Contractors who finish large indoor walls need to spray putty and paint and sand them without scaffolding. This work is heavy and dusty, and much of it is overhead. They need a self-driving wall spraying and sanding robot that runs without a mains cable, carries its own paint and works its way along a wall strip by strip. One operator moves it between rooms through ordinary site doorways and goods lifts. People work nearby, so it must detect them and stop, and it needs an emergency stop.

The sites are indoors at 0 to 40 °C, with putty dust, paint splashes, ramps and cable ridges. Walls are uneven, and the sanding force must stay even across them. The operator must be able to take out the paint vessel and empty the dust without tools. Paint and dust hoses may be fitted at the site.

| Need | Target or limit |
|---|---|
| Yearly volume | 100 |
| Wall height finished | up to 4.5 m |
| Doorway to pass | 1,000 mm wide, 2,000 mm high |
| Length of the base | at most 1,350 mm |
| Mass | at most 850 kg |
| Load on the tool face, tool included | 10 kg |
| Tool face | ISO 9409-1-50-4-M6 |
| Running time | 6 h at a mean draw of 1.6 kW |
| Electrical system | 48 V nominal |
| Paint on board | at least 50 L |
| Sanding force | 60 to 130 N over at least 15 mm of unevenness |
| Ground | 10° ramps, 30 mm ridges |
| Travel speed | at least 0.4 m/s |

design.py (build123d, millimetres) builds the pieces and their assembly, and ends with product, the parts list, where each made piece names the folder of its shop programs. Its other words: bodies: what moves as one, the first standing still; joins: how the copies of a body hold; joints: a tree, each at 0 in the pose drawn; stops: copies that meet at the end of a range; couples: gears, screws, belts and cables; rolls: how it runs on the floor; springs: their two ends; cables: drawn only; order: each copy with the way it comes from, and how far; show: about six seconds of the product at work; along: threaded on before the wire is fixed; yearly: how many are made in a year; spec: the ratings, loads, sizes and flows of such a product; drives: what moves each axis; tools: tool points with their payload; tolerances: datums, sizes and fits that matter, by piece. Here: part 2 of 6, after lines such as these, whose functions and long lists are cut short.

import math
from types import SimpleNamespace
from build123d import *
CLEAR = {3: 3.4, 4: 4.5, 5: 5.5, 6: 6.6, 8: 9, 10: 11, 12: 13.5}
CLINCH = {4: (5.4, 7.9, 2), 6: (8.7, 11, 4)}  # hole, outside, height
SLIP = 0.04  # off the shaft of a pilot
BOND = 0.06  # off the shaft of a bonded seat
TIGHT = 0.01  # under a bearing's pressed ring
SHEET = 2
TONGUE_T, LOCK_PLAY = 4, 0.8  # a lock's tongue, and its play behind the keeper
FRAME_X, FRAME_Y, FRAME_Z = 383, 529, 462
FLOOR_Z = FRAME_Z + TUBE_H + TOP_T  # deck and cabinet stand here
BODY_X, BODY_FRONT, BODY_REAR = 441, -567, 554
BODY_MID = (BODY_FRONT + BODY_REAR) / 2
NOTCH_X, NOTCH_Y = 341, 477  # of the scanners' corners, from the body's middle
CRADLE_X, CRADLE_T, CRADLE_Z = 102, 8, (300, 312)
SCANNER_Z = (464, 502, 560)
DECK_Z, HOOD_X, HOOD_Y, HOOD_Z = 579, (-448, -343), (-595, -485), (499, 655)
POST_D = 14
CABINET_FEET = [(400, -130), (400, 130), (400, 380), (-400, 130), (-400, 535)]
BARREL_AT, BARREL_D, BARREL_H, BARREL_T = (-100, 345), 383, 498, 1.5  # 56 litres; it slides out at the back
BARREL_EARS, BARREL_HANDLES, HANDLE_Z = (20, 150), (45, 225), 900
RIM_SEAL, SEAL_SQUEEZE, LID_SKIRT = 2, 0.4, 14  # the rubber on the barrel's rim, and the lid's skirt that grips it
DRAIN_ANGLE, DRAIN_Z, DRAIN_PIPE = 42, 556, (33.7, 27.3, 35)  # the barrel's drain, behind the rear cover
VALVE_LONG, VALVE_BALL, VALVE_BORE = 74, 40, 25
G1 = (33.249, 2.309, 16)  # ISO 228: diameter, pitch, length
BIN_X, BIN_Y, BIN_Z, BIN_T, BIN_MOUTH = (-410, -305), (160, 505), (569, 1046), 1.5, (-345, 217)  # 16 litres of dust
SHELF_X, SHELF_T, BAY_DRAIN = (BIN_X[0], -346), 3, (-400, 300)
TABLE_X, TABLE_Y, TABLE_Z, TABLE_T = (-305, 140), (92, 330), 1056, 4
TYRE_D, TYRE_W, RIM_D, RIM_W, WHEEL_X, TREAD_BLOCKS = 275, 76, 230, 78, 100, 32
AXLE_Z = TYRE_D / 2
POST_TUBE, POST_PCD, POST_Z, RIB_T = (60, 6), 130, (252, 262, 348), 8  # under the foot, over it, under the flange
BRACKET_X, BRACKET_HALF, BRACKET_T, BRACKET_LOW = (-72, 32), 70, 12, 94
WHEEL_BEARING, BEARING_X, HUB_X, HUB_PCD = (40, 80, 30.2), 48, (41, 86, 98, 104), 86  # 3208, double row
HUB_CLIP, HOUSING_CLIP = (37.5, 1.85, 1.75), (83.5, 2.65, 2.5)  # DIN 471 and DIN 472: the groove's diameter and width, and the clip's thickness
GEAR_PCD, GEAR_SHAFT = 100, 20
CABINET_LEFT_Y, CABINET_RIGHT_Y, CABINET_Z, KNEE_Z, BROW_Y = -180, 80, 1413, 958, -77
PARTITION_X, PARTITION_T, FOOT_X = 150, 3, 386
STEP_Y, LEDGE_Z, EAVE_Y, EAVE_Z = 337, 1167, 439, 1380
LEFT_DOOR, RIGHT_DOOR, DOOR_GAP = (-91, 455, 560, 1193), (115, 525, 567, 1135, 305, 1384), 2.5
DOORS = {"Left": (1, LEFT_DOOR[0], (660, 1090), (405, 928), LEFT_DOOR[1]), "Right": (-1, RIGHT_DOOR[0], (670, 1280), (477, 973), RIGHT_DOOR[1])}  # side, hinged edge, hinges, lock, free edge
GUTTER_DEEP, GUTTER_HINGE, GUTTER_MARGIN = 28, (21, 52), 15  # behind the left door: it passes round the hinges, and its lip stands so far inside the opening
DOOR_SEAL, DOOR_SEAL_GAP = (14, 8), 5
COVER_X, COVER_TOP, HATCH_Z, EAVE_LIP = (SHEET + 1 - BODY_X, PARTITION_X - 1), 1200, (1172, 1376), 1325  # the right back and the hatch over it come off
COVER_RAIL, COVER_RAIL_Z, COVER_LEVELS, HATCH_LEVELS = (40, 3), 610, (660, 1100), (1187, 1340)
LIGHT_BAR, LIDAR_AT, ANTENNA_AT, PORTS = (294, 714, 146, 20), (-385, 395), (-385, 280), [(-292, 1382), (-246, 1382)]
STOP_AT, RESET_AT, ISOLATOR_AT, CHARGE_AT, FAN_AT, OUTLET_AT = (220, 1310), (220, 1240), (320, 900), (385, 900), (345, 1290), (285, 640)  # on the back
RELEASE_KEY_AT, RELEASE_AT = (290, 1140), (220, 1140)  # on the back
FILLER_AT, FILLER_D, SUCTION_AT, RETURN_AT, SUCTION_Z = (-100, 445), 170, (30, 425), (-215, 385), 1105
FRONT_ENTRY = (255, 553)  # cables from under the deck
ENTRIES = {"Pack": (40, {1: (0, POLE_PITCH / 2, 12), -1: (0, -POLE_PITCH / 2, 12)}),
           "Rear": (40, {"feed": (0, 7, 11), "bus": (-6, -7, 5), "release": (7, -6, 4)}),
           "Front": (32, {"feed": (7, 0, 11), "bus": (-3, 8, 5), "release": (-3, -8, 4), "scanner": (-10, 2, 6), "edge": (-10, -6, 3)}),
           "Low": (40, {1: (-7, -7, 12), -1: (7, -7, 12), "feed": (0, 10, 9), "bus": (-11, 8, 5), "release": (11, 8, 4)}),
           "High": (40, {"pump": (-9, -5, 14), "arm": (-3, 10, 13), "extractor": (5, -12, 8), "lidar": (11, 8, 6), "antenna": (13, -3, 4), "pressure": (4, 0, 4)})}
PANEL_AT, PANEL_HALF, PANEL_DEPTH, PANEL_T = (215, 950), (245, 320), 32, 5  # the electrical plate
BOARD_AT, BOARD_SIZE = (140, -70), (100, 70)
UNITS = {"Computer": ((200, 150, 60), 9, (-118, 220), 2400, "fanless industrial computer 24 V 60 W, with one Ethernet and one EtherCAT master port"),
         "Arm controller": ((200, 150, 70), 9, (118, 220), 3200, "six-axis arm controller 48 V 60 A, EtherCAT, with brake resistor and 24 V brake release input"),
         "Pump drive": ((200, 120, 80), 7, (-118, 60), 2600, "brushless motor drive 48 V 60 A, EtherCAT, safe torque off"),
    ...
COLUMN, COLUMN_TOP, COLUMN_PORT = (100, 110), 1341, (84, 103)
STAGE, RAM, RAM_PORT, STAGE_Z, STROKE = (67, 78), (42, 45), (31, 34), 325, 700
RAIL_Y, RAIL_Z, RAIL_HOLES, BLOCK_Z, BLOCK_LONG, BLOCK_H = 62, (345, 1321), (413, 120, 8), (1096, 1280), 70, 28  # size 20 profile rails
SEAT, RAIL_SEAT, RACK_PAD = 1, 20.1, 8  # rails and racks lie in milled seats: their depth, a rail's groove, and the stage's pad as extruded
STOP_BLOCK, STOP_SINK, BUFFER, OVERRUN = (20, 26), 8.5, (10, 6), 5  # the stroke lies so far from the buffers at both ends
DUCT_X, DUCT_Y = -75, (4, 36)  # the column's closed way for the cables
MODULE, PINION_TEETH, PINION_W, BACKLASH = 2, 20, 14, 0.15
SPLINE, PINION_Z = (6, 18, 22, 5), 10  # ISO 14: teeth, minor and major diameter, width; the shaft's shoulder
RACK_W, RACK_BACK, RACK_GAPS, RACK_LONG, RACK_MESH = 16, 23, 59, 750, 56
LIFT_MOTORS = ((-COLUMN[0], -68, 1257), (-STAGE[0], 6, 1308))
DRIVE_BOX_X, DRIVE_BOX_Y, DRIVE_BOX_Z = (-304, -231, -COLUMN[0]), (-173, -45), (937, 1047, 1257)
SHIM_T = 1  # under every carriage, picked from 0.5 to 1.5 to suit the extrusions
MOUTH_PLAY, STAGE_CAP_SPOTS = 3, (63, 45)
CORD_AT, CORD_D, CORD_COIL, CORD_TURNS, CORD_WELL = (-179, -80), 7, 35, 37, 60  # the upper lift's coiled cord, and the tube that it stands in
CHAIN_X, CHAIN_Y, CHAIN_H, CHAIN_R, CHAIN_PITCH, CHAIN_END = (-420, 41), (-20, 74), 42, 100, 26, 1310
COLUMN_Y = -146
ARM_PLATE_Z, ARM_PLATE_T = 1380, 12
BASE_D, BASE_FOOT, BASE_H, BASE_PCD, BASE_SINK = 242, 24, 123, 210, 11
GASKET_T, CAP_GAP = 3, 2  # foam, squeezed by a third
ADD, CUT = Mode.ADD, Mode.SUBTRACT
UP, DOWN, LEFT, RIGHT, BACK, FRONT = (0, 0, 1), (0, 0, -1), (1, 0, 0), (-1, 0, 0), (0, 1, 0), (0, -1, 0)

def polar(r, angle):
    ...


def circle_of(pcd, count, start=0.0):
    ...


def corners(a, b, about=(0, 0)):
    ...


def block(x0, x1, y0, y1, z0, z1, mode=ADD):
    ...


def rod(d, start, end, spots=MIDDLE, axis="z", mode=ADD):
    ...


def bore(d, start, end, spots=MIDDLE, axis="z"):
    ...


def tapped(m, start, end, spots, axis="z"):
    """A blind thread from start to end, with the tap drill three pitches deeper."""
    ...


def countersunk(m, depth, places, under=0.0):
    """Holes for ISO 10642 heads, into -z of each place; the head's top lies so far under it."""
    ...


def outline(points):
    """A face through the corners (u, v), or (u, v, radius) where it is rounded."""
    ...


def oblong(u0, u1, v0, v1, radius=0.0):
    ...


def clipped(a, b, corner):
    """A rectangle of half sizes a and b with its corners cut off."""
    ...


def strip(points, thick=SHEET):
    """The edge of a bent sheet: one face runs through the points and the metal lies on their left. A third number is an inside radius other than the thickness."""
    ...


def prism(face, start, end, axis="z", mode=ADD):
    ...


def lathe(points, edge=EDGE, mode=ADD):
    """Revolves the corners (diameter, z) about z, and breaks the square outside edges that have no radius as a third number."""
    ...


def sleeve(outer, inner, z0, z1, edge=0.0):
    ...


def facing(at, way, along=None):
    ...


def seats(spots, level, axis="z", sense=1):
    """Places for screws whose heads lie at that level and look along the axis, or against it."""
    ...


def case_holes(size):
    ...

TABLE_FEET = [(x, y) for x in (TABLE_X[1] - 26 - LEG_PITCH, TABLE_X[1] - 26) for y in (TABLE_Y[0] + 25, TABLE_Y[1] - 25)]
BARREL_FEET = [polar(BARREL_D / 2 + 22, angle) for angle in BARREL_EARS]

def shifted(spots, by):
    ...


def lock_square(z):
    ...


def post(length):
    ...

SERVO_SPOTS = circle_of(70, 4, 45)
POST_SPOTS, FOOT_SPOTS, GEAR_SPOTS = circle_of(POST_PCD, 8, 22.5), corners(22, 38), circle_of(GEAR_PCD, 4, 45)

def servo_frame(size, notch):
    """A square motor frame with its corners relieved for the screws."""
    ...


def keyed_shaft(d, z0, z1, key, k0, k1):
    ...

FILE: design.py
def make_bracket_face():
    top, low = POST_Z[0] - BRACKET_T - AXLE_Z, -62
    with BuildPart() as plate:
        prism(outline([(-BRACKET_HALF, top), (-BRACKET_HALF, BRACKET_LOW - AXLE_Z, 4), (-45, low + 8, 8), (0, low, 60), (45, low + 8, 8), (BRACKET_HALF, BRACKET_LOW - AXLE_Z, 4), (BRACKET_HALF, top)]), 0, BRACKET_T)
        bore(81, 0, BRACKET_T)
        bore(CLEAR[6], 0, BRACKET_T, GEAR_SPOTS)
    return plate.part


def make_bracket_gusset():
    (x0, x1), top = BRACKET_X, POST_Z[0] - BRACKET_T
    with BuildPart() as gusset:
        prism(outline([(x0 + 2, top), (x0 + 2, top - 18), (x1 - 12, BRACKET_LOW + 8), (x1, BRACKET_LOW + 8), (x1, top)]), 0, RIB_T)
        prism(outline([(x0 + 16, top - 14, 4), (x1 - 12, BRACKET_LOW + 34, 4), (x1 - 12, top - 14, 4)]), 0, RIB_T, mode=CUT)
    return gusset.part


def make_wheel_gearmotor():
    face = BRACKET_X[1]
    with BuildPart() as motor:  # z is the module's x; its plugs look toward x
        rod(68 - SLIP, face, face + 6)
        prism(clipped(45, 45, 3), face - 12, face)
        for z0, z1, size in ((-8, face - 12, 82), (-72, -48, 88), (-222, -72, 80), (-246, -222, 80)):
            prism(servo_frame(size, size / 2 - 29.5), z0, z1)
        rod(80, -48, -8)
        for z, long in ((-182, 30), (-226, 20)):
            prism(oblong(-14, 14, z - long / 2, z + long / 2, 5), 40, 51, "x")
            rod(4, 51, 52, corners(9.5, long / 2 - 4.5, (0, z)), "x")  # the plug covers' screws
        rod(5.5, -247.5, -246, corners(33, 22))  # the end cover's
        bore(9, 38, 44, [(0, -60)], "x")  # the way to the coupling's clamp
        bore(CLEAR[6], face - 12, face, GEAR_SPOTS)
        bore(GEAR_SHAFT + 0.2, -10, face + 6)
        bore(28.2, -10, 0.2)
    return motor.part


def make_wheel_shaft():
    with BuildPart() as shaft:
        keyed_shaft(GEAR_SHAFT - 0.02, -9.8, 80, 6, 46, 76)
        rod(28, -9.8, 0)
    return shaft.part


def groove(d, start, wide, other):
    lathe([(d, start), (other, start), (other, start + wide), (d, start + wide)], 0, CUT)


def make_bearing_housing():
    outside, face, nose = WHEEL_BEARING[1] - TIGHT, BRACKET_X[1] + BRACKET_T, HUB_X[1] - 1
    with BuildPart() as housing:
        lathe([(68, BRACKET_X[1] + 1), (80, BRACKET_X[1] + 1), (80, face), (114, face), (114, face + 14), (92, face + 14), (92, nose), (outside, nose), (outside, BEARING_X), (68, BEARING_X)])
        groove(HOUSING_CLIP[0], BEARING_X + WHEEL_BEARING[2], HOUSING_CLIP[1], outside - 1)
        bore(6, face, face + 14, GEAR_SPOTS)
    return housing.part


def make_hub():
    inside, (x0, x1, x2, x3), shoulder = WHEEL_BEARING[0] + TIGHT, HUB_X, BEARING_X + WHEEL_BEARING[2]
    with BuildPart() as hub:
        lathe([(GEAR_SHAFT, x0), (inside, x0), (inside, shoulder), (48, shoulder), (48, x1), (104, x1), (104, x2), (64 - SLIP, x2), (64 - SLIP, x3), (GEAR_SHAFT, x3)])
        groove(HUB_CLIP[0], BEARING_X - HUB_CLIP[1], HUB_CLIP[1], inside + 1)
        block(0, GEAR_SHAFT / 2 + 2.8, -3, 3, x0, x3, CUT)  # DIN 6885
        bore(6, x1, x2, circle_of(HUB_PCD, 6))
    return hub.part


def make_circlip(size, other):
    d, _, thick = size
    with BuildPart() as clip:
        sleeve(max(d, other), min(d, other), 0, thick)
        block(0, d, -2, 2, 0, thick, CUT)
    return clip.part


def make_rim():
    z0, z1, web = WHEEL_X - RIM_W / 2, WHEEL_X + RIM_W / 2, HUB_X[2]
    with BuildPart() as rim:
        lathe([(64, web), (152, web), (186, z0), (RIM_D, z0), (RIM_D, z1), (186, z1), (150, web + 18), (136, web + 18), (132, web + 16), (64, web + 16)])
        bore(CLEAR[6], web, z1, circle_of(HUB_PCD, 6))
        bore(10.5, web + 9, z1, circle_of(HUB_PCD, 6))
    return rim.part


def make_hub_cap():
    with BuildPart() as cap:
        lathe([(0, 0), (64.1, 0), (64.1, 8), (0, 8)], 0.8)
    return cap.part


def make_tyre():
    half, r = TYRE_W / 2, TYRE_D / 2
    with BuildPart() as tyre:
        lathe([(RIM_D + 0.1, -half), (TYRE_D - 5, -half, 9), (TYRE_D, -14), (TYRE_D, 14), (TYRE_D - 5, half, 9), (RIM_D + 0.1, half)], 0)
        for z in (-8, 8):
            lathe([(TYRE_D - 5, z - 1), (TYRE_D + 2, z - 1), (TYRE_D + 2, z + 1), (TYRE_D - 5, z + 1)], 0, CUT)
        sipes = [outline([(0, side * 8), (5, side * 19), (0, side * 26), (2, side * 40), (6, side * 40), (4, side * 26), (8, side * 19), (3, side * 8)]) for side in (-1, 1)]
        extrude([Rot(0, 0, (k + side / 2 + 0.5) * 360 / TREAD_BLOCKS) * (Plane.YZ.offset(r + 1) * sipe) for k in range(TREAD_BLOCKS) for side, sipe in enumerate(sipes)], 6, both=True, mode=CUT)
    return tyre.part


# ---------------------------------------------------------------- cabinet

BEND_R = 2 * SHEET
LEFT_OUTLINE = [(CABINET_LEFT_Y, FLOOR_Z), (BODY_REAR, FLOOR_Z), (BODY_REAR, CABINET_Z), (BROW_Y, CABINET_Z, BEND_R), (CABINET_LEFT_Y, KNEE_Z, BEND_R)]
SKIRT_Y, SKIRT_Z, SCANNER_WALL_X = BODY_MID + NOTCH_Y + 1, SCANNER_Z[1], FRAME_X + 9
LIDAR_SPOTS, FAN_SPOTS = shifted([(-25, 0), (25, 0)], LIDAR_AT), corners(52.5, 52.5)
LIGHT_SPOTS = shifted([(-60, 0), (60, 0)], LIGHT_BAR[:2])
CHAIN_SPOTS, CHAIN_WAY = [(CHAIN_X[0], 1399), (CHAIN_X[0], 1359)], (CHAIN_X[0], 1379)
PANEL_SPOTS = corners(PANEL_HALF[0] - 13, 132)
PARTITION_HOLES = [(210, 612), (125, 1370)]
COVER_RAIL_X = (SHEET - BODY_X + COVER_RAIL[0] / 2, PARTITION_X - COVER_RAIL[0] / 2)
COVER_SPOTS, HATCH_SPOTS = ([(x, z) for z in levels for x in COVER_RAIL_X] for levels in (COVER_LEVELS, HATCH_LEVELS))
GUTTER = (LEFT_DOOR[0] - GUTTER_HINGE[0], *LEFT_DOOR[1:])
GUTTER_LIP = (LEFT_DOOR[0] + GUTTER_HINGE[1], LEFT_DOOR[1] - GUTTER_MARGIN, LEFT_DOOR[2] + GUTTER_MARGIN, LEFT_DOOR[3] - GUTTER_MARGIN)
GRIPS = {"Left": GUTTER_DEEP + 2 * SHEET + LOCK_PLAY, "Right": SHEET + LOCK_PLAY}  # from a door's face to its tongue


def door_opening(side, inset=0.0):
    if side == "Left":
        y0, y1, z0, z1 = LEFT_DOOR
        return oblong(y0 + inset, y1 - inset, z0 + inset, z1 - inset, 1)
    y0, y1, z0, z1, y2, z2 = RIGHT_DOOR
    return outline([(y0 + inset, z0 + inset, 1), (y1 - inset, z0 + inset, 1), (y1 - inset, z1 - inset, 1), (y2 - inset, z1 - inset, 1), (y2 - inset, z2 - inset, 1), (y0 + inset, z2 - inset, 1)])


def make_left_side():
    with BuildPart() as side:
        prism(strip([(FOOT_X, FLOOR_Z), (BODY_X, FLOOR_Z), (BODY_X, CABINET_Z)]), CABINET_LEFT_Y, BODY_REAR, "y")
        prism(outline(LEFT_OUTLINE), FOOT_X, BODY_X, "x", Mode.INTERSECT)
        block(FOOT_X, BODY_X, SKIRT_Y - 3, BODY_REAR, FLOOR_Z, FLOOR_Z + 6, CUT)
        block(BODY_X - SHEET, BODY_X, SKIRT_Y, BODY_REAR, SKIRT_Z, FLOOR_Z + 6)  # hood of the rear scanner
        prism(door_opening("Left"), FOOT_X, BODY_X, "x", CUT)
        bore(CLINCH[6][0], FLOOR_Z, FLOOR_Z + SHEET, CABINET_FEET[:3])
    return side.part


def make_right_side():
    with BuildPart() as side:
        prism(strip([(-BODY_X, CABINET_Z), (-BODY_X, FLOOR_Z), (-FOOT_X, FLOOR_Z)]), CABINET_RIGHT_Y, BODY_REAR, "y")
        prism(outline([(CABINET_RIGHT_Y, FLOOR_Z), (BODY_REAR, FLOOR_Z), (BODY_REAR, LEDGE_Z, BEND_R), (STEP_Y, LEDGE_Z, SHEET), (STEP_Y, EAVE_Z, SHEET), (EAVE_Y, EAVE_Z), (EAVE_Y, CABINET_Z, BEND_R),
                       (CABINET_RIGHT_Y, CABINET_Z, BEND_R)]), -BODY_X, -FOOT_X, "x", Mode.INTERSECT)
        prism(door_opening("Right"), -BODY_X, -FOOT_X, "x", CUT)
        block(14 - BODY_X, -FOOT_X, BIN_Y[0] - 10, BIN_Y[1] + 10, FLOOR_Z, FLOOR_Z + SHEET, CUT)  # passes the dust bin
        bore(CLINCH[6][0], FLOOR_Z, FLOOR_Z + SHEET, CABINET_FEET[3:])
    return side.part


def make_partition():
    with BuildPart() as wall:
        prism(outline(LEFT_OUTLINE), 0, PARTITION_T)
        bore(POST_D + 0.1, 0, PARTITION_T, shifted(PANEL_SPOTS, PANEL_AT))
        bore(40, 0, PARTITION_T, PARTITION_HOLES)
    return wall.part


def foot_notch(side):
    block(side * (FOOT_X - 1), side * BODY_X, BODY_FRONT, BODY_REAR, FLOOR_Z, FLOOR_Z + 4.5, CUT)


def make_left_front():
    with BuildPart() as panel:
        prism(strip([(BODY_REAR, CABINET_Z), (BROW_Y, CABINET_Z), (CABINET_LEFT_Y, KNEE_Z), (CABINET_LEFT_Y, FLOOR_Z)]), PARTITION_X + PARTITION_T, BODY_X - SHEET, "x")
        foot_notch(1)
        bore(CLEAR[4], CABINET_LEFT_Y, CABINET_LEFT_Y + SHEET, LIGHT_SPOTS, "y")
        bore(10, CABINET_LEFT_Y, CABINET_LEFT_Y + SHEET, [LIGHT_BAR[:2]], "y")
        bore(ENTRIES["Front"][0], CABINET_LEFT_Y, CABINET_LEFT_Y + SHEET, [FRONT_ENTRY], "y")
    return panel.part


def make_left_back():
    x0, x1 = PARTITION_X + PARTITION_T, BODY_X - SHEET
    with BuildPart() as panel:
        prism(outline([(x0, FLOOR_Z), (NOTCH_X + 3, FLOOR_Z), (NOTCH_X + 3, SKIRT_Z), (x1, SKIRT_Z), (x1, CABINET_Z - SHEET), (x0, CABINET_Z - SHEET)]), 0, SHEET)
        bore(22.3, 0, SHEET, [STOP_AT, RESET_AT, ISOLATOR_AT, RELEASE_KEY_AT, RELEASE_AT])
        bore(40.3, 0, SHEET, [CHARGE_AT])
        bore(CLEAR[4], 0, SHEET, shifted(FAN_SPOTS, FAN_AT))
        bore(CLINCH[4][0], 0, SHEET, shifted(FAN_SPOTS, OUTLET_AT))
        with BuildSketch():  # louvres for the fan, which blows in, and the outlet; a filter covers each
            with Locations(FAN_AT, OUTLET_AT):
                with GridLocations(1, 12, 1, 8):
                    SlotOverall(88, 6)
        extrude(amount=SHEET, mode=CUT)
    return panel.part


def make_scanner_wall():
    with BuildPart() as wall:
        block(SCANNER_WALL_X, BODY_X - SHEET, SKIRT_Z, FLOOR_Z, 0, SHEET)
    return wall.part


def make_right_front():
    y = CABINET_RIGHT_Y
    with BuildPart() as panel:
        prism(strip([(EAVE_Y, EAVE_Z), (EAVE_Y, CABINET_Z), (y, CABINET_Z), (y, FLOOR_Z)]), SHEET - BODY_X, PARTITION_X, "x")
        foot_notch(-1)
        bore(32.3, y, y + SHEET, PORTS, "y")
        bore(CLINCH[6][0], y, y + SHEET, CHAIN_SPOTS, "y")
        bore(20, y, y + SHEET, [CHAIN_WAY], "y")
        bore(CLEAR[5], CABINET_Z - SHEET, CABINET_Z, LIDAR_SPOTS)
        bore(12, CABINET_Z - SHEET, CABINET_Z, [LIDAR_AT])
        bore(16.3, CABINET_Z - SHEET, CABINET_Z, [ANTENNA_AT])
        prism(oblong(-270, -170, FLOOR_Z - 10, FLOOR_Z + 36, 8), y, y + SHEET, "y", CUT)  # cables from under the deck
    return panel.part


def make_right_back():
    with BuildPart() as cover:  # lifts off the filler neck, and opens the whole bay to the back
        prism(strip([(BODY_REAR, FLOOR_Z), (BODY_REAR, LEDGE_Z), (STEP_Y, LEDGE_Z), (STEP_Y, COVER_TOP)]), *COVER_X, "x")
        foot_notch(-1)
        bore(FILLER_D + 4, LEDGE_Z - SHEET, LEDGE_Z, [FILLER_AT])
        bore(CLEAR[6], BODY_REAR - SHEET, BODY_REAR, COVER_SPOTS, "y")
        bore(CLINCH[6][0], STEP_Y - SHEET, STEP_Y, HATCH_SPOTS[:2], "y")
    return cover.part


def make_cover_rail():
    (wide, thick), y = COVER_RAIL, BODY_REAR - SHEET
    with BuildPart() as rail:
        prism(strip([(y, COVER_RAIL_Z), (y, LEDGE_Z - SHEET), (STEP_Y + 8, LEDGE_Z - SHEET)], thick), -wide / 2, wide / 2, "x")
        bore(CLINCH[6][0], y - thick, y, [(0, z) for z in COVER_LEVELS], "y")
    return rail.part


def make_eave():
    x = PUMP_AT[0]
    with BuildPart() as eave:
        prism(strip([(STEP_Y, EAVE_LIP), (STEP_Y, EAVE_Z), (EAVE_Y - SHEET, EAVE_Z)]), SHEET - BODY_X, PARTITION_X, "x")
        prism(oblong(x - 145, x + 145, EAVE_LIP - 20, EAVE_Z - 22, 8), STEP_Y - SHEET, STEP_Y, "y", CUT)  # the pump passes under it
        bore(CLINCH[6][0], STEP_Y - SHEET, STEP_Y, HATCH_SPOTS[2:], "y")
        bore(12, EAVE_Z, EAVE_Z + SHEET, LIDAR_SPOTS)  # for the driver
    return eave.part


def make_pump_hatch():
    with BuildPart() as hatch:  # the pump's filter and prime valve lie right behind it
        prism(oblong(*COVER_X, *HATCH_Z, 3), 0, SHEET)
        bore(CLEAR[6], 0, SHEET, HATCH_SPOTS)
        with BuildSketch():  # the extractor's exhaust
            with Locations((-60, 1260)):
                with GridLocations(1, 12, 1, 8):
                    SlotOverall(160, 6)
        extrude(amount=SHEET, mode=CUT)
    return hatch.part


def door_panel(side):
    y, z = DOORS[side][3]
    prism(door_opening(side, DOOR_GAP), 0, SHEET)
    bore(18.3, 0, SHEET, [(y, z)])
    bore(CLEAR[4], 0, SHEET, [(y, z - 35), (y, z - 75)])


def make_left_door():
    with BuildPart() as door:
        door_panel("Left")
    return door.part


def make_right_door():
    with BuildPart() as door:
        door_panel("Right")
    return door.part


def make_door_stiffener():
    with BuildPart() as angle:
        prism(strip([(0, 16), (0, 0), (20, 0)]), -250, 250)
    return angle.part


def make_door_stop():
    with BuildPart() as stop:
        prism(strip([(0, 30), (0, 0), (24, 0)]), -30, 30)
    return stop.part


def widened(box, by, radius=0.0):
    return oblong(box[0] - by, box[1] + by, box[2] - by, box[3] + by, radius)


def make_gutter_floor():
    with BuildPart() as floor:  # the lock's tongue bears on its back
        prism(widened(GUTTER, SHEET), 0, SHEET)
        prism(widened(GUTTER_LIP, 0, SHEET), 0, SHEET, mode=CUT)
    return floor.part


def half_frame(box, deep):
    """Two sides of a wall round the box; a second one, turned half round, closes it."""
    y0, y1, z0, z1 = box
    prism(strip([(y0, z0 - SHEET), (y0, z1), (y1, z1)]), 0, deep)


def make_gutter_wall():
    with BuildPart() as wall:  # flush with the sill, so that the gutter drains
        half_frame(GUTTER, GUTTER_DEEP)
    return wall.part


def make_gutter_lip():
    with BuildPart() as lip:
        half_frame(GUTTER_LIP, GUTTER_DEEP - DOOR_SEAL_GAP)
    return lip.part


def make_door_seal():
    wide, thick = DOOR_SEAL
    with BuildPart() as seal:  # drawn as it rises, before the gutter's lip squeezes it
        prism(widened(GUTTER_LIP, (SHEET + wide) / 2), -thick, 0)
        prism(widened(GUTTER_LIP, (SHEET - wide) / 2), -thick, 0, mode=CUT)
    return seal.part


def make_hidden_hinge_fixed():
    with BuildPart() as leaf:  # about its pin; the skin's inside lies on y = 6
        for z0, z1 in ((-19.3, -15.3), (15.3, 19.3)):
            prism(outline([(4, 4, 3.9), (-4, 4, 3.9), (-4, -14), (-15, -14), (-15, 6), (-21, 6), (-21, -20, 4), (4, -20, 4)]), z0, z1)
        block(-28, -15, 2, 6, -19.3, 19.3)
        rod(5, -19.3, 19.3)
    return leaf.part


def make_hidden_hinge_leaf():
    with BuildPart() as leaf:
        prism(outline([(-4.5, 6), (-4.5, -4.5, 4), (6, -4.5), (30, 3), (30, 6)]), -15, 15)
        bore(5.1, -15, 15)
    return leaf.part


def make_handle_plate():
    with BuildPart() as plate:  # about its spindle, with y up
        prism(oblong(-16, 16, -89, 19, 15), 0, 7)
        chamfer(plate.edges().group_by(Axis.Z)[-1], 2)
        rod(18, -SHEET, 0)
        bore(12.1, -SHEET, 7)
        bore(4, 0, 6, [(0, -35), (0, -75)])
    return plate.part


def make_handle_lever(grip):
    with BuildPart() as lever:
        prism(oblong(-8, 8, -80, 10, 7), 7.2, 11)
        rod(12, -grip, 7.2)
        lock_square(-grip)
    return lever.part


def make_light_bar():
    with BuildPart() as bar:
        prism(oblong(-LIGHT_BAR[2] / 2, LIGHT_BAR[2] / 2, -LIGHT_BAR[3] / 2, LIGHT_BAR[3] / 2, 1), 0, 7)
        bore(4, 0, 5.5, [(-60, 0), (60, 0)])
    return bar.part


def make_lidar_base():
    with BuildPart() as base:
        lathe([(0, 0), (100, 0), (100, 27), (0, 27)], 1.5)
        with Locations((0, 0, 13.5)):
            with PolarLocations(50, 30):  # between the cooling ribs
                Box(4, 4, 27, mode=CUT)
        bore(5, 0, 9, [(-25, 0), (25, 0)])
    return base.part


def make_lidar_window():
    with BuildPart() as window:
        rod(97, 27, 64)
    return window.part


def make_lidar_cap():
    with BuildPart() as cap:
        lathe([(0, 64), (100, 64), (100, 76, 4), (0, 76)], 0)
    return cap.part


def make_antenna():
    with BuildPart() as puck:
        lathe([(0, -12), (16, -12), (16, 0), (90, 0), (90, 6), (60, 13), (0, 13)], 0)
    return puck.part


def make_hose_port(way):
    with BuildPart() as port:
        lathe([(way, -12), (32, -12), (32, 0), (36, 0), (36, 30), (42, 30), (42, 40), (32, 40), (32, 30), (way, 30)], 0)
        prism(outline(circle_of(42 * 2 / math.sqrt(3), 6, 30)), 0, 8)
        bore(way, 0, 8)
    return port.part


def make_stop_button():
    with BuildPart() as button:
        lathe([(0, -47), (21, -47), (21, -13), (22, -13), (22, 0), (29.5, 0), (29.5, 11), (18, 11), (18, 20), (40, 20), (40, 39, 9), (0, 39)], 0)
    return button.part


def make_push_button():
    with BuildPart() as button:
        lathe([(0, -47), (21, -47), (21, -13), (22, -13), (22, 0), (29.5, 0), (29.5, 11), (23, 11), (23, 10), (0, 10)], 0)
    return button.part


def make_release_key():
    with BuildPart() as switch:  # the operator keeps its key
        lathe([(0, -47), (21, -47), (21, -13), (22, -13), (22, 0), (29.5, 0), (29.5, 11), (20, 11), (20, 14), (0, 14)], 0)
        block(-1, 1, -4, 4, 2, 14, CUT)
    return switch.part


def make_isolator():
    with BuildPart() as switch:
        lathe([(0, -45), (21, -45), (21, -14), (22, -14), (22, 0), (64, 0), (64, 10, 4), (0, 10)], 0)
        prism(oblong(-28, 28, -7, 7, 5), 10, 26)  # it stays behind the safety edge
    return switch.part


def make_charge_socket():
    with BuildPart() as socket:
        lathe([(0, -30), (38, -30), (38, -14), (40, -14), (40, 0), (52, 0), (52, 4), (46, 4), (46, 22), (0, 22)])
        bore(7, 2, 22, [(-10, 0), (10, 0)])  # the contacts lie deeper than a finger reaches
        bore(4, 10, 22, [(0, 13)])  # the pilot makes last and breaks first
    return socket.part


def make_charge_cap():
    with BuildPart() as cap:  # drawn as moulded, 2 % under its socket
        lathe([(45, 6), (52, 6), (52, 25, 2), (0, 25), (0, 22), (45, 22)], 0)
    return cap.part


def make_fan():
    with BuildPart() as fan:
        prism(oblong(-60, 60, -60, 60, 6), 0, 25)
        bore(114, 0, 25)
        rod(44, 0, 24)
        block(-58, 58, -3, 3, 0, 3)
        with Locations((0, 0, 14)):
            with PolarLocations(37, 7):
                Box(36, 24, 1.5, rotation=(35, 0, 0))
        bore(4, 0, 10, FAN_SPOTS)
    return fan.part


def make_fan_filter():
    with BuildPart() as cassette:
        prism(oblong(-60, 60, -60, 60, 6), 0, 10)
        bore(100, 0, 2)
        for k in range(-3, 4):
            block(-45, 45, 12 * k - 4, 12 * k + 4, 2, 10, CUT)
        bore(CLEAR[4], 0, 10, FAN_SPOTS)
    return cassette.part


def unit_spots():
    for name, (size, _, at, *_) in UNITS.items():
        for k in range(2 if name == "Contactor" else 1):
            yield name, size, (at[0] + 100 * k, at[1])


BOARD_SPOTS = [(i * (BOARD_SIZE[0] / 2 - 5), k * (BOARD_SIZE[1] / 2 - 5)) for i in (-1, 0, 1) for k in (-1, 1)]


def make_electrical_plate():
    a, b = PANEL_HALF
    with BuildPart() as plate:
        prism(oblong(-a, a, -b, b, 6), -PANEL_T, 0)
        bore(CLEAR[6], -PANEL_T, 0, PANEL_SPOTS)
        bore(5, -PANEL_T, 0, [spot for _, size, at in unit_spots() for spot in shifted(case_holes(size), at)])
        bore(3, -PANEL_T, 0, shifted(BOARD_SPOTS, BOARD_AT))
    return plate.part


def make_plate_post():
    with BuildPart() as part:
        post(PARTITION_T + PANEL_DEPTH - PANEL_T)
    return part.part


def make_stop_board():
    with BuildPart() as board:
        prism(oblong(-BOARD_SIZE[0] / 2, BOARD_SIZE[0] / 2, -BOARD_SIZE[1] / 2, BOARD_SIZE[1] / 2), 0, 1.6)
        bore(3.2, 0, 1.6, BOARD_SPOTS)
    return board.part


# ---------------------------------------------------------------- paint and dust

PUMP_AT, EXTRACTOR_AT, MACHINE_FOOT = (-55, 210), (-292, 217), 10
PUMP_SPOTS, EXTRACTOR_SPOTS = corners(122, 97, PUMP_AT), corners(36, 92, (EXTRACTOR_AT[0] + 43, EXTRACTOR_AT[1]))
BRACE_Z = (640, TABLE_Z - 20)
LID_Z, SKIRT_BORE = FLOOR_Z + BARREL_T + BARREL_H + RIM_SEAL, BARREL_D + 2 * (RIM_SEAL - SEAL_SQUEEZE)
FILTER_AT, INLET_X, COUPLING = (PUMP_AT[0] - 90, PUMP_AT[1] + 82), PUMP_AT[0] + 10, 60
DRAIN = facing((*polar(BARREL_D / 2 - 3, DRAIN_ANGLE), DRAIN_Z - FLOOR_Z - BARREL_T), (*polar(1, DRAIN_ANGLE), 0), UP)  # on the shell
VALVE_Z = DRAIN_PIPE[2] - G1[2] + VALVE_LONG / 2


def make_barrel_shell():
    with BuildPart() as shell:
        sleeve(BARREL_D, BARREL_D - 2 * BARREL_T, 0, BARREL_H)
        with Locations(DRAIN):
            bore(DRAIN_PIPE[0] + 0.1, -5, 5)
    return shell.part


def make_barrel_bottom():
    with BuildPart() as bottom:
        rod(BARREL_D + 8, 0, BARREL_T)
        rod(44, 0, BARREL_T, [polar(BARREL_D / 2 + 12, angle) for angle in BARREL_EARS])
        bore(CLEAR[6], 0, BARREL_T, BARREL_FEET)
    return bottom.part


def from_barrel(spot):
    return spot[0] - BARREL_AT[0], spot[1] - BARREL_AT[1]


def make_barrel_lid():
    with BuildPart() as lid:
        rod(BARREL_D + 8, 0, BARREL_T)
        bore(FILLER_D - 4, 0, BARREL_T, [from_barrel(FILLER_AT)])
        bore(36, 0, BARREL_T, [from_barrel(SUCTION_AT)])
        bore(16, 0, BARREL_T, [from_barrel(RETURN_AT)])
    return lid.part


def make_lid_skirt():
    with BuildPart() as skirt:
        sleeve(SKIRT_BORE + 2 * BARREL_T, SKIRT_BORE, 0, LID_SKIRT)
    return skirt.part


def make_rim_seal():
    outside, inside = BARREL_D, BARREL_D - 2 * BARREL_T
    with BuildPart() as seal:  # bonded, so that it stays when the lid is pulled; drawn before the lid's skirt squeezes it
        lathe([(inside - 3, -9), (inside - BOND, -9), (inside - BOND, 0), (outside + BOND, 0), (outside + BOND, -9), (outside + 2 * RIM_SEAL, -9), (outside + 2 * RIM_SEAL, RIM_SEAL, 1.5), (inside - 3, RIM_SEAL, 1)], 0)
    return seal.part


def make_barrel_handle():
    r = BARREL_D / 2
    with BuildPart() as handle:  # about the barrel's axis
        with BuildLine() as path:
            FilletPolyline((r - 10, -45), (r + 30, -45), (r + 30, 45), (r - 10, 45), radius=15)
        with BuildSketch(Plane.YZ.offset(r - 10)):
            with Locations((-45, 0)):
                Circle(5)
        sweep(path=path.line)
        bore(BARREL_D, -5, 5)
    return handle.part


def make_suction_tube():
    low, lid = FLOOR_Z + 12, LID_Z + BARREL_T
    with BuildPart() as tube:  # tight in its grommet; its bend points to the pump
        with BuildLine(Plane.YZ) as path:
            FilletPolyline((0, low), (0, SUCTION_Z), (-COUPLING, SUCTION_Z), radius=35)
        with BuildSketch(Plane.XY.offset(low)):
            Circle(33 / 2)
            Circle(26 / 2, mode=CUT)
        sweep(path=path.line)
        sleeve(42, 32, lid + 1.5, lid + 6)  # the collar that it hangs by
        with Locations(facing((0, -COUPLING, SUCTION_Z), BACK)):
            with Locations((0, 0, 10)):
                Cylinder(22, 20)
                Cylinder(13, 20, mode=CUT)
    return tube.part


def make_filler_neck():
    with BuildPart() as neck:
        sleeve(FILLER_D, FILLER_D - 4, 0, LEDGE_Z + 15 - LID_Z - BARREL_T)
    return neck.part


def make_filler_cap():
    with BuildPart() as cap:
        lathe([(FILLER_D - 2.5, -13), (FILLER_D + 8, -13), (FILLER_D + 8, 4, 3), (2, 4), (2, 0), (FILLER_D - 2.5, 0)], 0)  # vented
    return cap.part


def make_drain_pipe():
    outside, inside, long = DRAIN_PIPE
    with BuildPart() as pipe:
        lathe([(inside, 0), (outside, 0), (outside, long - 20), (G1[0], long - 20), (G1[0], long), (inside, long)], 0)
    return pipe.part

def make_drain_valve():
    half = VALVE_LONG / 2
    with BuildPart() as valve:  # its stem along x
        prism(outline(circle_of(40 * 2 / math.sqrt(3), 6)), -half, half)
        rod(50, -19, 19)
        rod(18, 0, 30, axis="x")
        Sphere(VALVE_BALL / 2 + 0.05, mode=CUT)
        bore(10.1, 0, 30, axis="x")
        bore(VALVE_BORE, -half, half)
        for side in (-1, 1):
            bore(G1[0], side * half, side * (half - G1[2]))
    return valve.part


def make_drain_valve_ball():
    with BuildPart() as ball:  # shut, its handle across the pipe
        Sphere(VALVE_BALL / 2)
        rod(10, 0, 31, axis="x")
        prism(oblong(-28, 28, -7, 7, 6), 30.5, 37, "x")
        bore(VALVE_BORE, -VALVE_BALL, VALVE_BALL, axis="y")
    return ball.part


def make_pump_table():
    (x0, x1), (y0, y1) = TABLE_X, TABLE_Y
    with BuildPart() as table:
        prism(strip([(y1, TABLE_Z - 20), (y1, TABLE_Z), (y0, TABLE_Z), (y0, TABLE_Z - 20)], TABLE_T), x0 + TABLE_T, x1 - TABLE_T, "x")
        bore(CLINCH[6][0], TABLE_Z - TABLE_T, TABLE_Z, EXTRACTOR_SPOTS)
        bore(CLEAR[6], TABLE_Z - TABLE_T, TABLE_Z, PUMP_SPOTS)
    return table.part


def make_table_leg():
    (_, x), (y0, y1) = TABLE_X, TABLE_Y
    with BuildPart() as leg:
        prism(strip([(x - 40, FLOOR_Z), (x, FLOOR_Z), (x, TABLE_Z)], TABLE_T), y0, y1, "y")
        prism(oblong(y0 + 45, y1 - 45, FLOOR_Z + 60, TABLE_Z - 60, 25), x - TABLE_T, x, "x", CUT)
        bore(CLEAR[6], FLOOR_Z, FLOOR_Z + TABLE_T, TABLE_FEET[2:])
    return leg.part


def make_table_brace():
    with BuildPart() as brace:
        prism(oblong(TABLE_X[0] + TABLE_T, TABLE_X[1] - TABLE_T, *BRACE_Z), 0, TABLE_T)
    return brace.part


def make_pump():
    x, y = PUMP_AT
    with BuildPart() as pump:  # slides out at the back
        block(x - 135, x + 135, y - 110, y + 110, 0, MACHINE_FOOT)
        prism(oblong(x - 135, x - 5, y - 85, y + 50, 20), MACHINE_FOOT, 290)  # crank case
        rod(165, x - 5, x + 135, [(y - 15, 200)], "x")  # motor
        rod(55, MACHINE_FOOT, 170, [FILTER_AT])  # filter, relief and prime valves
        rod(40, x - 5, INLET_X, [(y, SUCTION_Z - TABLE_Z)], "x")
        bore(6, 0, MACHINE_FOOT, PUMP_SPOTS)
    return pump.part


def make_dust_extractor():
    x, y = EXTRACTOR_AT
    with BuildPart() as extractor:  # passes through the right door
        prism(oblong(x - 89, x + 89, y - 100, y + 100, 8), 0, MACHINE_FOOT)
        prism(oblong(x - 89, x + 70, y - 80, y + 80, 25), MACHINE_FOOT, 180)  # hopper
        rod(70, BIN_Z[1] + CAP_GAP - TABLE_Z, 0, [BIN_MOUTH])  # its flap drops the dust into the bin whenever the turbine stops
        chamfer(extractor.edges().group_by(Axis.Z)[0], 2)
        bore(56, BIN_Z[1] - TABLE_Z, 20, [BIN_MOUTH])
        prism(oblong(x - 66, x + 66, y - 76, y + 76, 25), 180, 250)  # filter
        rod(100, 250, 300, [(x, y + 24)])  # turbine
        rod(38, 250, 258, [(x, y - 50)])  # inlet
        bore(26, 230, 258, [(x, y - 50)])
        bore(CLEAR[6], 0, MACHINE_FOOT, EXTRACTOR_SPOTS)
    return extractor.part


def bin_outline():
    (x0, x1), (y0, y1) = BIN_X, BIN_Y
    return outline([(x0, y0, 2 * BIN_T), (x1, y0), (x1, y1, 2 * BIN_T), (x0, y1)])


def make_bin_wall():
    with BuildPart() as wall:
        prism(strip([(BIN_X[0], BIN_Y[1]), (BIN_X[0], BIN_Y[0]), (BIN_X[1] - BIN_T, BIN_Y[0])], BIN_T), BIN_Z[0] + BIN_T, BIN_Z[1] - BIN_T)
    return wall.part


def make_bin_floor():
    with BuildPart() as floor:
        prism(bin_outline(), 0, BIN_T)
    return floor.part


def make_bin_top():
    with BuildPart() as top:
        prism(bin_outline(), 0, BIN_T)
        bore(56, 0, BIN_T, [BIN_MOUTH])
    return top.part


def make_bin_handle():
    with BuildPart() as handle:
        prism(strip([(BIN_T - 15, -20), (BIN_T - 15, 0), (0, 0), (0, 25)], BIN_T), -50, 50, "y")
    return handle.part


def make_bin_seal():
    with BuildPart() as seal:  # drawn as cut, before the hopper's spout squeezes it
        sleeve(72, 56, 0, GASKET_T)
    return seal.part


def make_bin_shelf():
    with BuildPart() as shelf:
        block(*SHELF_X, BIN_Y[0] - 1, BIN_Y[1] + 1, 0, SHELF_T)
    return shelf.part


def make_bin_cheek():
    with BuildPart() as cheek:
        prism(outline([(SHELF_X[0], FLOOR_Z), (SHELF_X[1], FLOOR_Z), (SHELF_X[1], BIN_Z[0] + 30, 6), (SHELF_X[0], BIN_Z[0] + 30, 20)]), 0, SHELF_T)
    return cheek.part


# ---------------------------------------------------------------- lift

RACK_PITCH, PITCH_R = math.pi * MODULE, MODULE * PINION_TEETH / 2
RAIL_LEVELS = [RAIL_HOLES[0] + k * RAIL_HOLES[1] for k in range(RAIL_HOLES[2])]
RACK_HOLES = [(-12, 170 * k) for k in range(-2, 3)]
STOP_Z, BUFFER_Z = ((RAIL_Z[0] - way, RAIL_Z[1] + way) for way in (STOP_BLOCK[0] / 2, -BUFFER[1] / 2))
TRAVEL = STROKE + 2 * OVERRUN  # from buffer to buffer
RACK_FRAMES = (Pos(SEAT - STAGE[0] - RACK_PAD, LIFT_MOTORS[0][1] + PITCH_R, LIFT_MOTORS[0][2] - RACK_MESH * RACK_PITCH) * Rot(0, 0, 180),
               Pos(SEAT - RAM[0], LIFT_MOTORS[1][1] - PITCH_R, LIFT_MOTORS[1][2] - RACK_MESH * RACK_PITCH) * Rot(0, 180, 0))
RACK_SEATS = ((-51, -25), (-37, -11.9))  # across the stage's pad and the ram's wall
DRIVE_BOX_POSTS, DRIVE_BOX_SCREWS = [(-294, 1216), (-294, 964), (-112, 964)], corners(22, 24, (-138, 1008))
DRIVE_BOX_DRIVE, DRIVE_BOX_GLAND, DRIVE_BOX_WAY, DRIVE_BOX_EARTH = (-109, 1150), (-283, -116), (COLUMN_Y + sum(DUCT_Y) / 2, 1008), (-109, 1243)
WELL_Z, WELL_WAY = (DRIVE_BOX_Z[0] + SHEET, DRIVE_BOX_Z[1] - SHEET), DRIVE_BOX_Z[0] + 14
LID_WAY, ARM_PLATE_WAY = (-216, -157), (0, 57)
CHAIN_TAB_SPOTS, CHAIN_END_SPOTS = [(CHAIN_X[1] - 12, 115), (CHAIN_X[1] + 12, 115)], [(CHAIN_X[1] - 11, 45), (CHAIN_X[1] + 11, 45)]


def rack_spots(frame):
    return [tuple((frame * Pos(0, *spot)).position)[1:] for spot in RACK_HOLES]


def block_spots(across):
    return [spot for z in BLOCK_Z for spot in corners(16, 16, (across, z))]


def column_section():
    (a, b), (y0, y1), c = COLUMN, DUCT_Y, STAGE[0] - SEAT + BLOCK_H + SHIM_T
    outer = [(way * x, way * y, *r) for way in (1, -1) for x, y, *r in ((a, -b, 3), (a, b, 3), (a - 8, b), (a - 9, b - 1), (a - 10, b), (10 - a, b), (9 - a, b - 1), (8 - a, b))]
    inner = [(c, -96), (c, 96), (72, 96), (72, 106), (-72, 106), (-72, 96), (-c, 96), (-c, y1), (DUCT_X, y1), (DUCT_X, y0), (-c, y0), (-c, -28), (-92, -28), (-92, -96), (-72, -96), (-72, -106), (72, -106), (72, -96)]
    duct = [(-c, y0 + 3), (DUCT_X - 3, y0 + 3), (DUCT_X - 3, y1 - 3), (-c, y1 - 3)]
    return outer, *([(*at, 1) for at in hollow] for hollow in (inner, duct))


def stage_section():
    (a, b), c = STAGE, RAM[1] - SEAT + BLOCK_H + SHIM_T
    return ([(a, -b, 2), (a, b, 2), (-a, b, 2), (-a, -26, 0.5), (-a - RACK_PAD, -26, 0.5), (-a - RACK_PAD, -50, 0.5), (-a, -50, 0.5), (-a, -b, 2)], [(*at, 2) for at in ((59, -c), (59, c), (-59, c), (-59, -c))])


def ram_section():
    a, b = RAM
    inner = [(way * x, way * y, 2) for way in (1, -1) for x, y in ((34, -21), (34, 21), (21, 21), (21, 37), (-21, 37), (-21, 21))]
    return [(a, -b, 2), (a, b, 2), (-a, b, 2), (-a, -b, 2)], inner


def profile(section, z0, z1):
    prism(outline(section[0]), z0, z1)
    for hollow in section[1:]:
        prism(outline(hollow), z0, z1, mode=CUT)


def gearmotor_seat(motor, wall):
    x, y, z = motor
    bore(50, x - 10, x + wall, [(y, z)], "x")
    bore(5, x, x + wall, shifted(SERVO_SPOTS, (y, z)), "x")


def make_column():
    a = COLUMN[0]
    with BuildPart() as column:
        profile(column_section(), CRADLE_Z[1], COLUMN_TOP)
        tapped(8, CRADLE_Z[1], CRADLE_Z[1] + 21, corners(*COLUMN_PORT))
        tapped(4, COLUMN_TOP, COLUMN_TOP - 10, corners(*COLUMN_PORT))
        for side in (-1, 1):
            countersunk(5, 5, seats(block_spots(-side * RAIL_Y), side * a, "x", side), 0.1)
        gearmotor_seat(LIFT_MOTORS[0], 8)
        prism(oblong(LIFT_MOTORS[1][1] - 31.5, LIFT_MOTORS[1][1] + 31.5, LIFT_MOTORS[1][2] - 33, COLUMN_TOP + 20, 10), -a, DUCT_X + 1, "x", CUT)  # the upper gearmotor rises out of this
        bore(4.2, -a, 8 - a, [(-65, z) for z in (685, 1045)], "x")  # for cable clips
        bore(5, -a, 5 - a, shifted(DRIVE_BOX_SCREWS, (-COLUMN_Y, 0)), "x")
        bore(20, -a, 5 - a, [(DRIVE_BOX_WAY[0] - COLUMN_Y, z) for z in (FLOOR_Z + 25, DRIVE_BOX_WAY[1])], "x")
    return column.part


def make_stage():
    a, b = STAGE
    with BuildPart() as stage:
        profile(stage_section(), STAGE_Z, COLUMN_TOP)
        for side in (-1, 1):
            block(side * a, side * (a - SEAT), -side * RAIL_Y - RAIL_SEAT / 2, RAIL_SEAT / 2 - side * RAIL_Y, STAGE_Z, COLUMN_TOP, CUT)
            bore(5, side * a, side * (a - 8), [(-side * RAIL_Y, z) for z in RAIL_LEVELS], "x")
            bore(8, side * a, side * (a - 8), [(-side * RAIL_Y, z) for z in STOP_Z], "x")
            bore(CLEAR[5], side * b, side * (b - 5), block_spots(0), "y")
        block(-a - RACK_PAD, SEAT - a - RACK_PAD, *RACK_SEATS[0], STAGE_Z, COLUMN_TOP, CUT)
        tapped(4, COLUMN_TOP, COLUMN_TOP - 10, corners(*STAGE_CAP_SPOTS))
        bore(5, -a - RACK_PAD, 8 - a, rack_spots(RACK_FRAMES[0]), "x")
        bore(50, -a, 8 - a, [LIFT_MOTORS[1][1:]], "x")
        bore(5, -a, 8 - a, shifted(SERVO_SPOTS, LIFT_MOTORS[1][1:]), "x")
    return stage.part


def make_ram():
    a, b = RAM
    with BuildPart() as ram:
        profile(ram_section(), STAGE_Z, ARM_PLATE_Z)
        tapped(10, ARM_PLATE_Z, ARM_PLATE_Z - 27, corners(*RAM_PORT))
        for side in (-1, 1):
            block(-RAIL_SEAT / 2, RAIL_SEAT / 2, side * b, side * (b - SEAT), STAGE_Z, ARM_PLATE_Z, CUT)
            bore(5, side * b, side * (b - 8), [(0, z) for z in RAIL_LEVELS], "y")
            bore(8, side * b, side * (b - 8), [(0, z) for z in STOP_Z], "y")
        block(-a, SEAT - a, *RACK_SEATS[1], STAGE_Z, ARM_PLATE_Z, CUT)
        tapped(5, -a, 12 - a, rack_spots(RACK_FRAMES[1]), "x")
    return ram.part


def make_column_cap():
    (a, b), (x, y), rack, motor = COLUMN, (STAGE[0] + MOUTH_PLAY, STAGE[1] + MOUTH_PLAY), RACK_FRAMES[0].position.Y, LIFT_MOTORS[1][1]
    with BuildPart() as cap:  # keeps fingers and dust out of the column's mouth
        prism(oblong(-a, a, -b, b, 3), 0, SHEET)
        prism(oblong(-x, x, -y, y, 2), 0, SHEET, mode=CUT)
        for side in (-1, 1):  # the rails with their stops
            block(0, side * (x + 25), -side * RAIL_Y - 13, 13 - side * RAIL_Y, 0, SHEET, CUT)
        block(-23, 23, -y - 5, y + 5, 0, SHEET, CUT)  # the screws of the ram's carriages
        block(-a, 0, rack - MODULE - MOUTH_PLAY, motor + 31 + MOUTH_PLAY, 0, SHEET, CUT)  # the rack and the upper gearmotor
        bore(CLEAR[4], 0, SHEET, corners(*COLUMN_PORT))
    return cap.part


def make_stage_cap():
    (a, b), (x, y), rack = STAGE, (RAM[0] + MOUTH_PLAY, RAM[1] + MOUTH_PLAY), RACK_FRAMES[1].position.Y
    with BuildPart() as cap:
        prism(oblong(-a - 0.5, a + 0.5, -b, b, 2), 0, SHEET)
        prism(oblong(-x, x, -y, y, 2), 0, SHEET, mode=CUT)
        block(-13, 13, -y - 25, y + 25, 0, SHEET, CUT)  # the rails with their stops
        block(-x - RACK_W, 0, rack - RACK_BACK - MOUTH_PLAY, rack + MODULE + MOUTH_PLAY, 0, SHEET, CUT)
        bore(CLEAR[4], 0, SHEET, corners(*STAGE_CAP_SPOTS))
    return cap.part


def make_lift_rail():
    holes = [(0, z) for z in range(RAIL_LEVELS[0], RAIL_LEVELS[-1] + 1, RAIL_HOLES[1] // 2)]
    with BuildPart() as rail:  # its foot on y = 0; every second hole has a screw
        prism(outline([(-10, 0), (10, 0), (10, 5), (8, 7), (8, 10), (10, 12), (10, 15.5), (-10, 15.5), (-10, 12), (-8, 10), (-8, 7), (-10, 5)]), *RAIL_Z)
        bore(6, 0, 16, holes, "y")
        bore(9.5, 7, 16, holes, "y")
    return rail.part


def make_rail_carriage():
    with BuildPart() as carriage:
        block(-21, 21, 6, BLOCK_H, -BLOCK_LONG / 2, BLOCK_LONG / 2)
        prism(outline([(-8.1, 5), (8.1, 5), (8.1, 9.95), (10.1, 11.95), (10.1, 15.6), (-10.1, 15.6), (-10.1, 11.95), (-8.1, 9.95)]), -BLOCK_LONG, BLOCK_LONG, mode=CUT)
        block(-10.1, 10.1, 0, 7.1, -BLOCK_LONG, BLOCK_LONG, CUT)
        bore(5, BLOCK_H - 9, BLOCK_H, corners(16, 16), "y")
    return carriage.part


def make_carriage_shim():
    with BuildPart() as shim:
        prism(oblong(-21, 21, -24, 24, 2), 0, SHIM_T)
        bore(CLEAR[5], 0, SHIM_T, corners(16, 16))
    return shim.part


def make_stop_block():
    side, high = STOP_BLOCK
    with BuildPart() as stop:
        block(-side / 2, side / 2, -side / 2, side / 2, 0, high)
        bore(CLEAR[8], 0, high)
        bore(14, high - STOP_SINK, high)
    return stop.part


def make_lift_buffer():
    (side, high), (wide, thick) = STOP_BLOCK, BUFFER
    with BuildPart() as buffer:  # over the rail's end
        block(-side / 2, side / 2, -thick / 2, thick / 2, high - wide, high)
    return buffer.part


def spline(minor, major, wide, z0, z1):
    with BuildPart() as teeth:
        with Locations((0, 0, (z0 + z1) / 2)):
            with PolarLocations(major / 2, SPLINE[0]):
                Box(major / 2, wide, z1 - z0)
        rod(major, z0, z1, mode=Mode.INTERSECT)
        rod(minor, z0, z1)
    return teeth.part


def make_rack():
    slope, half = math.tan(math.radians(20)), (RACK_PITCH + BACKLASH) / 4 + BACKLASH / 4
    gaps = [(y, k * RACK_PITCH + way * (half + y * slope)) for k in range(-RACK_GAPS, RACK_GAPS + 1) for way, y in ((-1, MODULE), (-1, -1.25 * MODULE), (1, -1.25 * MODULE), (1, MODULE))]
    with BuildPart() as rack:
        prism(outline([(-RACK_BACK, -RACK_LONG / 2), (MODULE, -RACK_LONG / 2), *gaps, (MODULE, RACK_LONG / 2), (-RACK_BACK, RACK_LONG / 2)]), 0, RACK_W, "x")
        bore(CLEAR[5], 0, RACK_W, RACK_HOLES, "x")
        bore(9.5, RACK_W - 5.5, RACK_W, RACK_HOLES, "x")
    return rack.part


def make_pinion():
    base, root, tip = PITCH_R * math.cos(math.radians(20)), PITCH_R - 1.25 * MODULE, PITCH_R + MODULE

    def half(r):
        press = math.acos(min(base / r, 1))
        return math.degrees((RACK_PITCH / 2 - BACKLASH) / (2 * PITCH_R) + math.tan(math.radians(20)) - math.radians(20) - math.tan(press) + press)

    with BuildPart() as pinion:
        with BuildSketch():
            with BuildLine():
                for k in range(PINION_TEETH):
                    mid, pitch = k * 360 / PINION_TEETH, 360 / PINION_TEETH
                    for way in (-1, 1):
                        Line(polar(root, mid + way * half(base)), polar(base, mid + way * half(base)))
                        ThreePointArc(*(polar(r, mid + way * half(r)) for r in (base, PITCH_R + 0.3, tip)))
                    ThreePointArc(polar(tip, mid - half(tip)), polar(tip, mid), polar(tip, mid + half(tip)))
                    ThreePointArc(polar(root, mid + half(base)), polar(root, mid + pitch / 2), polar(root, mid + pitch - half(base)))
            make_face()
        extrude(amount=PINION_W)
        add(spline(*SPLINE[1:], 0, PINION_W), mode=CUT)
    return pinion.part


def make_lift_gearmotor():
    with BuildPart() as motor:  # its shaft along z, the motor hanging toward x
        rod(50 - SLIP, 0, 4)
        prism(clipped(31, 31, 2), -8, 0)
        prism(servo_frame(62, 11.5), -26, -8)
        rod(56, -70, -8)
        prism(outline([(-31, -66), (31, -66), (31, -82), (80, -82), (80, -142), (10, -142), (-31, -100)]), -31, 31, "y")
        prism(Pos(0, -112) * servo_frame(58, 7), 80, 200, "x")
        rod(5, 200, 201.5, corners(18, 18, (0, -112)), "x")  # the end cover's screws
        prism(oblong(82, 102, -122, -102, 3), 29, 42, "y")  # the socket
        bore(8, -31, -27, [(62, -94)], "y")  # the way to the coupling's clamp
        bore(CLEAR[5], -8, 0, SERVO_SPOTS)
        bore(9.2, -142, -66, SERVO_SPOTS)  # for the screws and their driver
        bore(25.2, -30, 4)
    return motor.part


def make_lift_gear_ring():
    with BuildPart() as ring:
        sleeve(60, 56, -66, -28)
    return ring.part


def make_lift_shaft():
    with BuildPart() as shaft:
        rod(25, -29.8, PINION_Z)
        add(spline(SPLINE[1] - SLIP, SPLINE[2] - 0.4, SPLINE[3] - SLIP, PINION_Z, PINION_Z + PINION_W))
    return shaft.part


def make_arm_plate():
    with BuildPart() as plate:
        prism(outline([(125, -105), (125, 160, 6), (-125, 160, 6), (-125, -105), (-105, -125), (105, -125)]), 0, ARM_PLATE_T)
        bore(12, 0, ARM_PLATE_T, circle_of(BASE_PCD, 4, 45))
        bore(CLEAR[10], 0, ARM_PLATE_T, corners(*RAM_PORT))
        bore(20, 0, ARM_PLATE_T, [ARM_PLATE_WAY])
        bore(6, 0, ARM_PLATE_T, CHAIN_TAB_SPOTS)
        bore(6, 0, ARM_PLATE_T, [(-90, 140), (90, 140)])  # for the clamps of the site's hoses
    return plate.part


def make_chain_tab():
    with BuildPart() as tab:
        prism(oblong(CHAIN_X[1] - 23, CHAIN_X[1] + 23, 102, CHAIN_END_SPOTS[1][1] + 14 - COLUMN_Y, 4), 0, 4)
        bore(CLEAR[6], 0, 4, CHAIN_TAB_SPOTS + shifted(CHAIN_END_SPOTS, (0, -COLUMN_Y)))
    return tab.part


CHAIN_LOW = DECK_Z + 2 + CHAIN_H / 2
CHAIN_BREAK = CHAIN_LOW + CHAIN_R + CHAIN_PITCH


def chain_links(path, spine):
    """Side plates along the spine, notched between the links, and two cross bars to a link."""
    (y0, y1), half, bars, joints = CHAIN_Y, CHAIN_H / 2, [], []
    count = round(path.length / CHAIN_PITCH)
    for k in range(count):
        at, way = path.position_at((k + 0.5) / count), path.tangent_at((k + 0.5) / count)
        link = Pos(at.X, at.Y) * Rot(0, 0, math.degrees(math.atan2(way.Y, way.X)))
        bars += [link * oblong(-8, 8, side * (half - 2.5) - 2, side * (half - 2.5) + 2) for side in (-1, 1)]
        joints.append(link * outline([(13, 4), (15, half + 1), (11, half + 1)]))
    for start in (y0, y1 - 6):
        prism(strip(spine, CHAIN_H), start, start + 6, "y")
    extrude([Plane.XZ.offset(-y0) * joint_ for joint_ in joints[:-1]], y1 - y0, dir=BACK, mode=CUT)
    extrude([Plane.XZ.offset(-y0 - 6) * bar for bar in bars], y1 - y0 - 12, dir=BACK)


def make_cable_chain():
    (x0, x1), (y0, y1), half = CHAIN_X, CHAIN_Y, CHAIN_H / 2
    path = Wire([edge for edge in outline([(x0, CABINET_Z - 66), (x0, CHAIN_LOW, CHAIN_R), (x1, CHAIN_LOW, CHAIN_R), (x1, CHAIN_BREAK)]).outer_wire().order_edges()][:-1])
    with BuildPart() as chain:  # the run from the cabinet and the loop
        chain_links(path, [(x0 - half, CABINET_Z), (x0 - half, CHAIN_LOW - half, CHAIN_R - half), (x1 + half, CHAIN_LOW - half, CHAIN_R - half), (x1 + half, CHAIN_BREAK)])
        block(x0 - half, x0 + half, y1 - 6, CABINET_RIGHT_Y, CABINET_Z - 64, CABINET_Z)  # end bracket
        for k in (1, 2):
            block(x0 - half + 0.5, x0 - half + 4.5, y0, y1, CABINET_Z - k * CHAIN_PITCH - 9, CABINET_Z - k * CHAIN_PITCH + 7)
        block(x0 - 14, x0 + 14, y0, y0 + 3, CABINET_Z - 34, CABINET_Z - 5, CUT)
        bore(CLEAR[6], y1 - 6, CABINET_RIGHT_Y, CHAIN_SPOTS, "y")
        bore(12, y0, y0 + 6, CHAIN_SPOTS, "y")
        bore(22, y1 - 6, CABINET_RIGHT_Y, [CHAIN_WAY], "y")
    return chain.part


def make_cable_chain_riser():
    x, y1, half = CHAIN_X[1], CHAIN_Y[1], CHAIN_H / 2
    with BuildPart() as chain:  # the run that hangs from the arm plate
        chain_links(Edge.make_line((x, CHAIN_BREAK), (x, CHAIN_END)), [(x + half, CHAIN_BREAK + 0.5), (x + half, CHAIN_END)])
        block(x - half, x + half, y1 - 6, y1, CHAIN_END - 20, ARM_PLATE_Z - 4)  # end bracket
        block(x - half, x + half, 30, y1, ARM_PLATE_Z - 14, ARM_PLATE_Z - 4)
        bore(6, ARM_PLATE_Z - 14, ARM_PLATE_Z - 4, CHAIN_END_SPOTS)
    return chain.part


def drive_box_outline():
    (x0, x1, x2), (z0, z1, z2) = DRIVE_BOX_X, DRIVE_BOX_Z
    return outline([(x0, z0, BEND_R), (x2, z0, BEND_R), (x2, z1), (x1, z1, SHEET), (x1, z2, BEND_R), (x0, z2)])


def make_drive_box_back():
    with BuildPart() as back:
        prism(drive_box_outline(), 0, 3)
    return back.part


def make_drive_box_cover():
    with BuildPart() as cover:
        prism(drive_box_outline(), 0, SHEET)
        bore(CLEAR[6], 0, SHEET, DRIVE_BOX_POSTS)
    return cover.part


def make_drive_box_wall():
    (x0, _, x2), (z0, z1, z2) = DRIVE_BOX_X, DRIVE_BOX_Z
    with BuildPart() as wall:
        prism(strip([(x0, z2 - SHEET), (x0, z0), (x2, z0), (x2, z1)]), DRIVE_BOX_Y[0] + SHEET, DRIVE_BOX_Y[1] - 3, "y")
        bore(CLEAR[5], x2 - SHEET, x2, DRIVE_BOX_SCREWS, "x")
        bore(20, x2 - SHEET, x2, [DRIVE_BOX_WAY], "x")
        bore(CLINCH[6][0], x0, x0 + SHEET, [DRIVE_BOX_EARTH], "x")
        bore(16.3, z0, z0 + SHEET, [DRIVE_BOX_GLAND])
        bore(10, z0, z0 + SHEET, [CORD_AT])  # drains the cord's well
    return wall.part
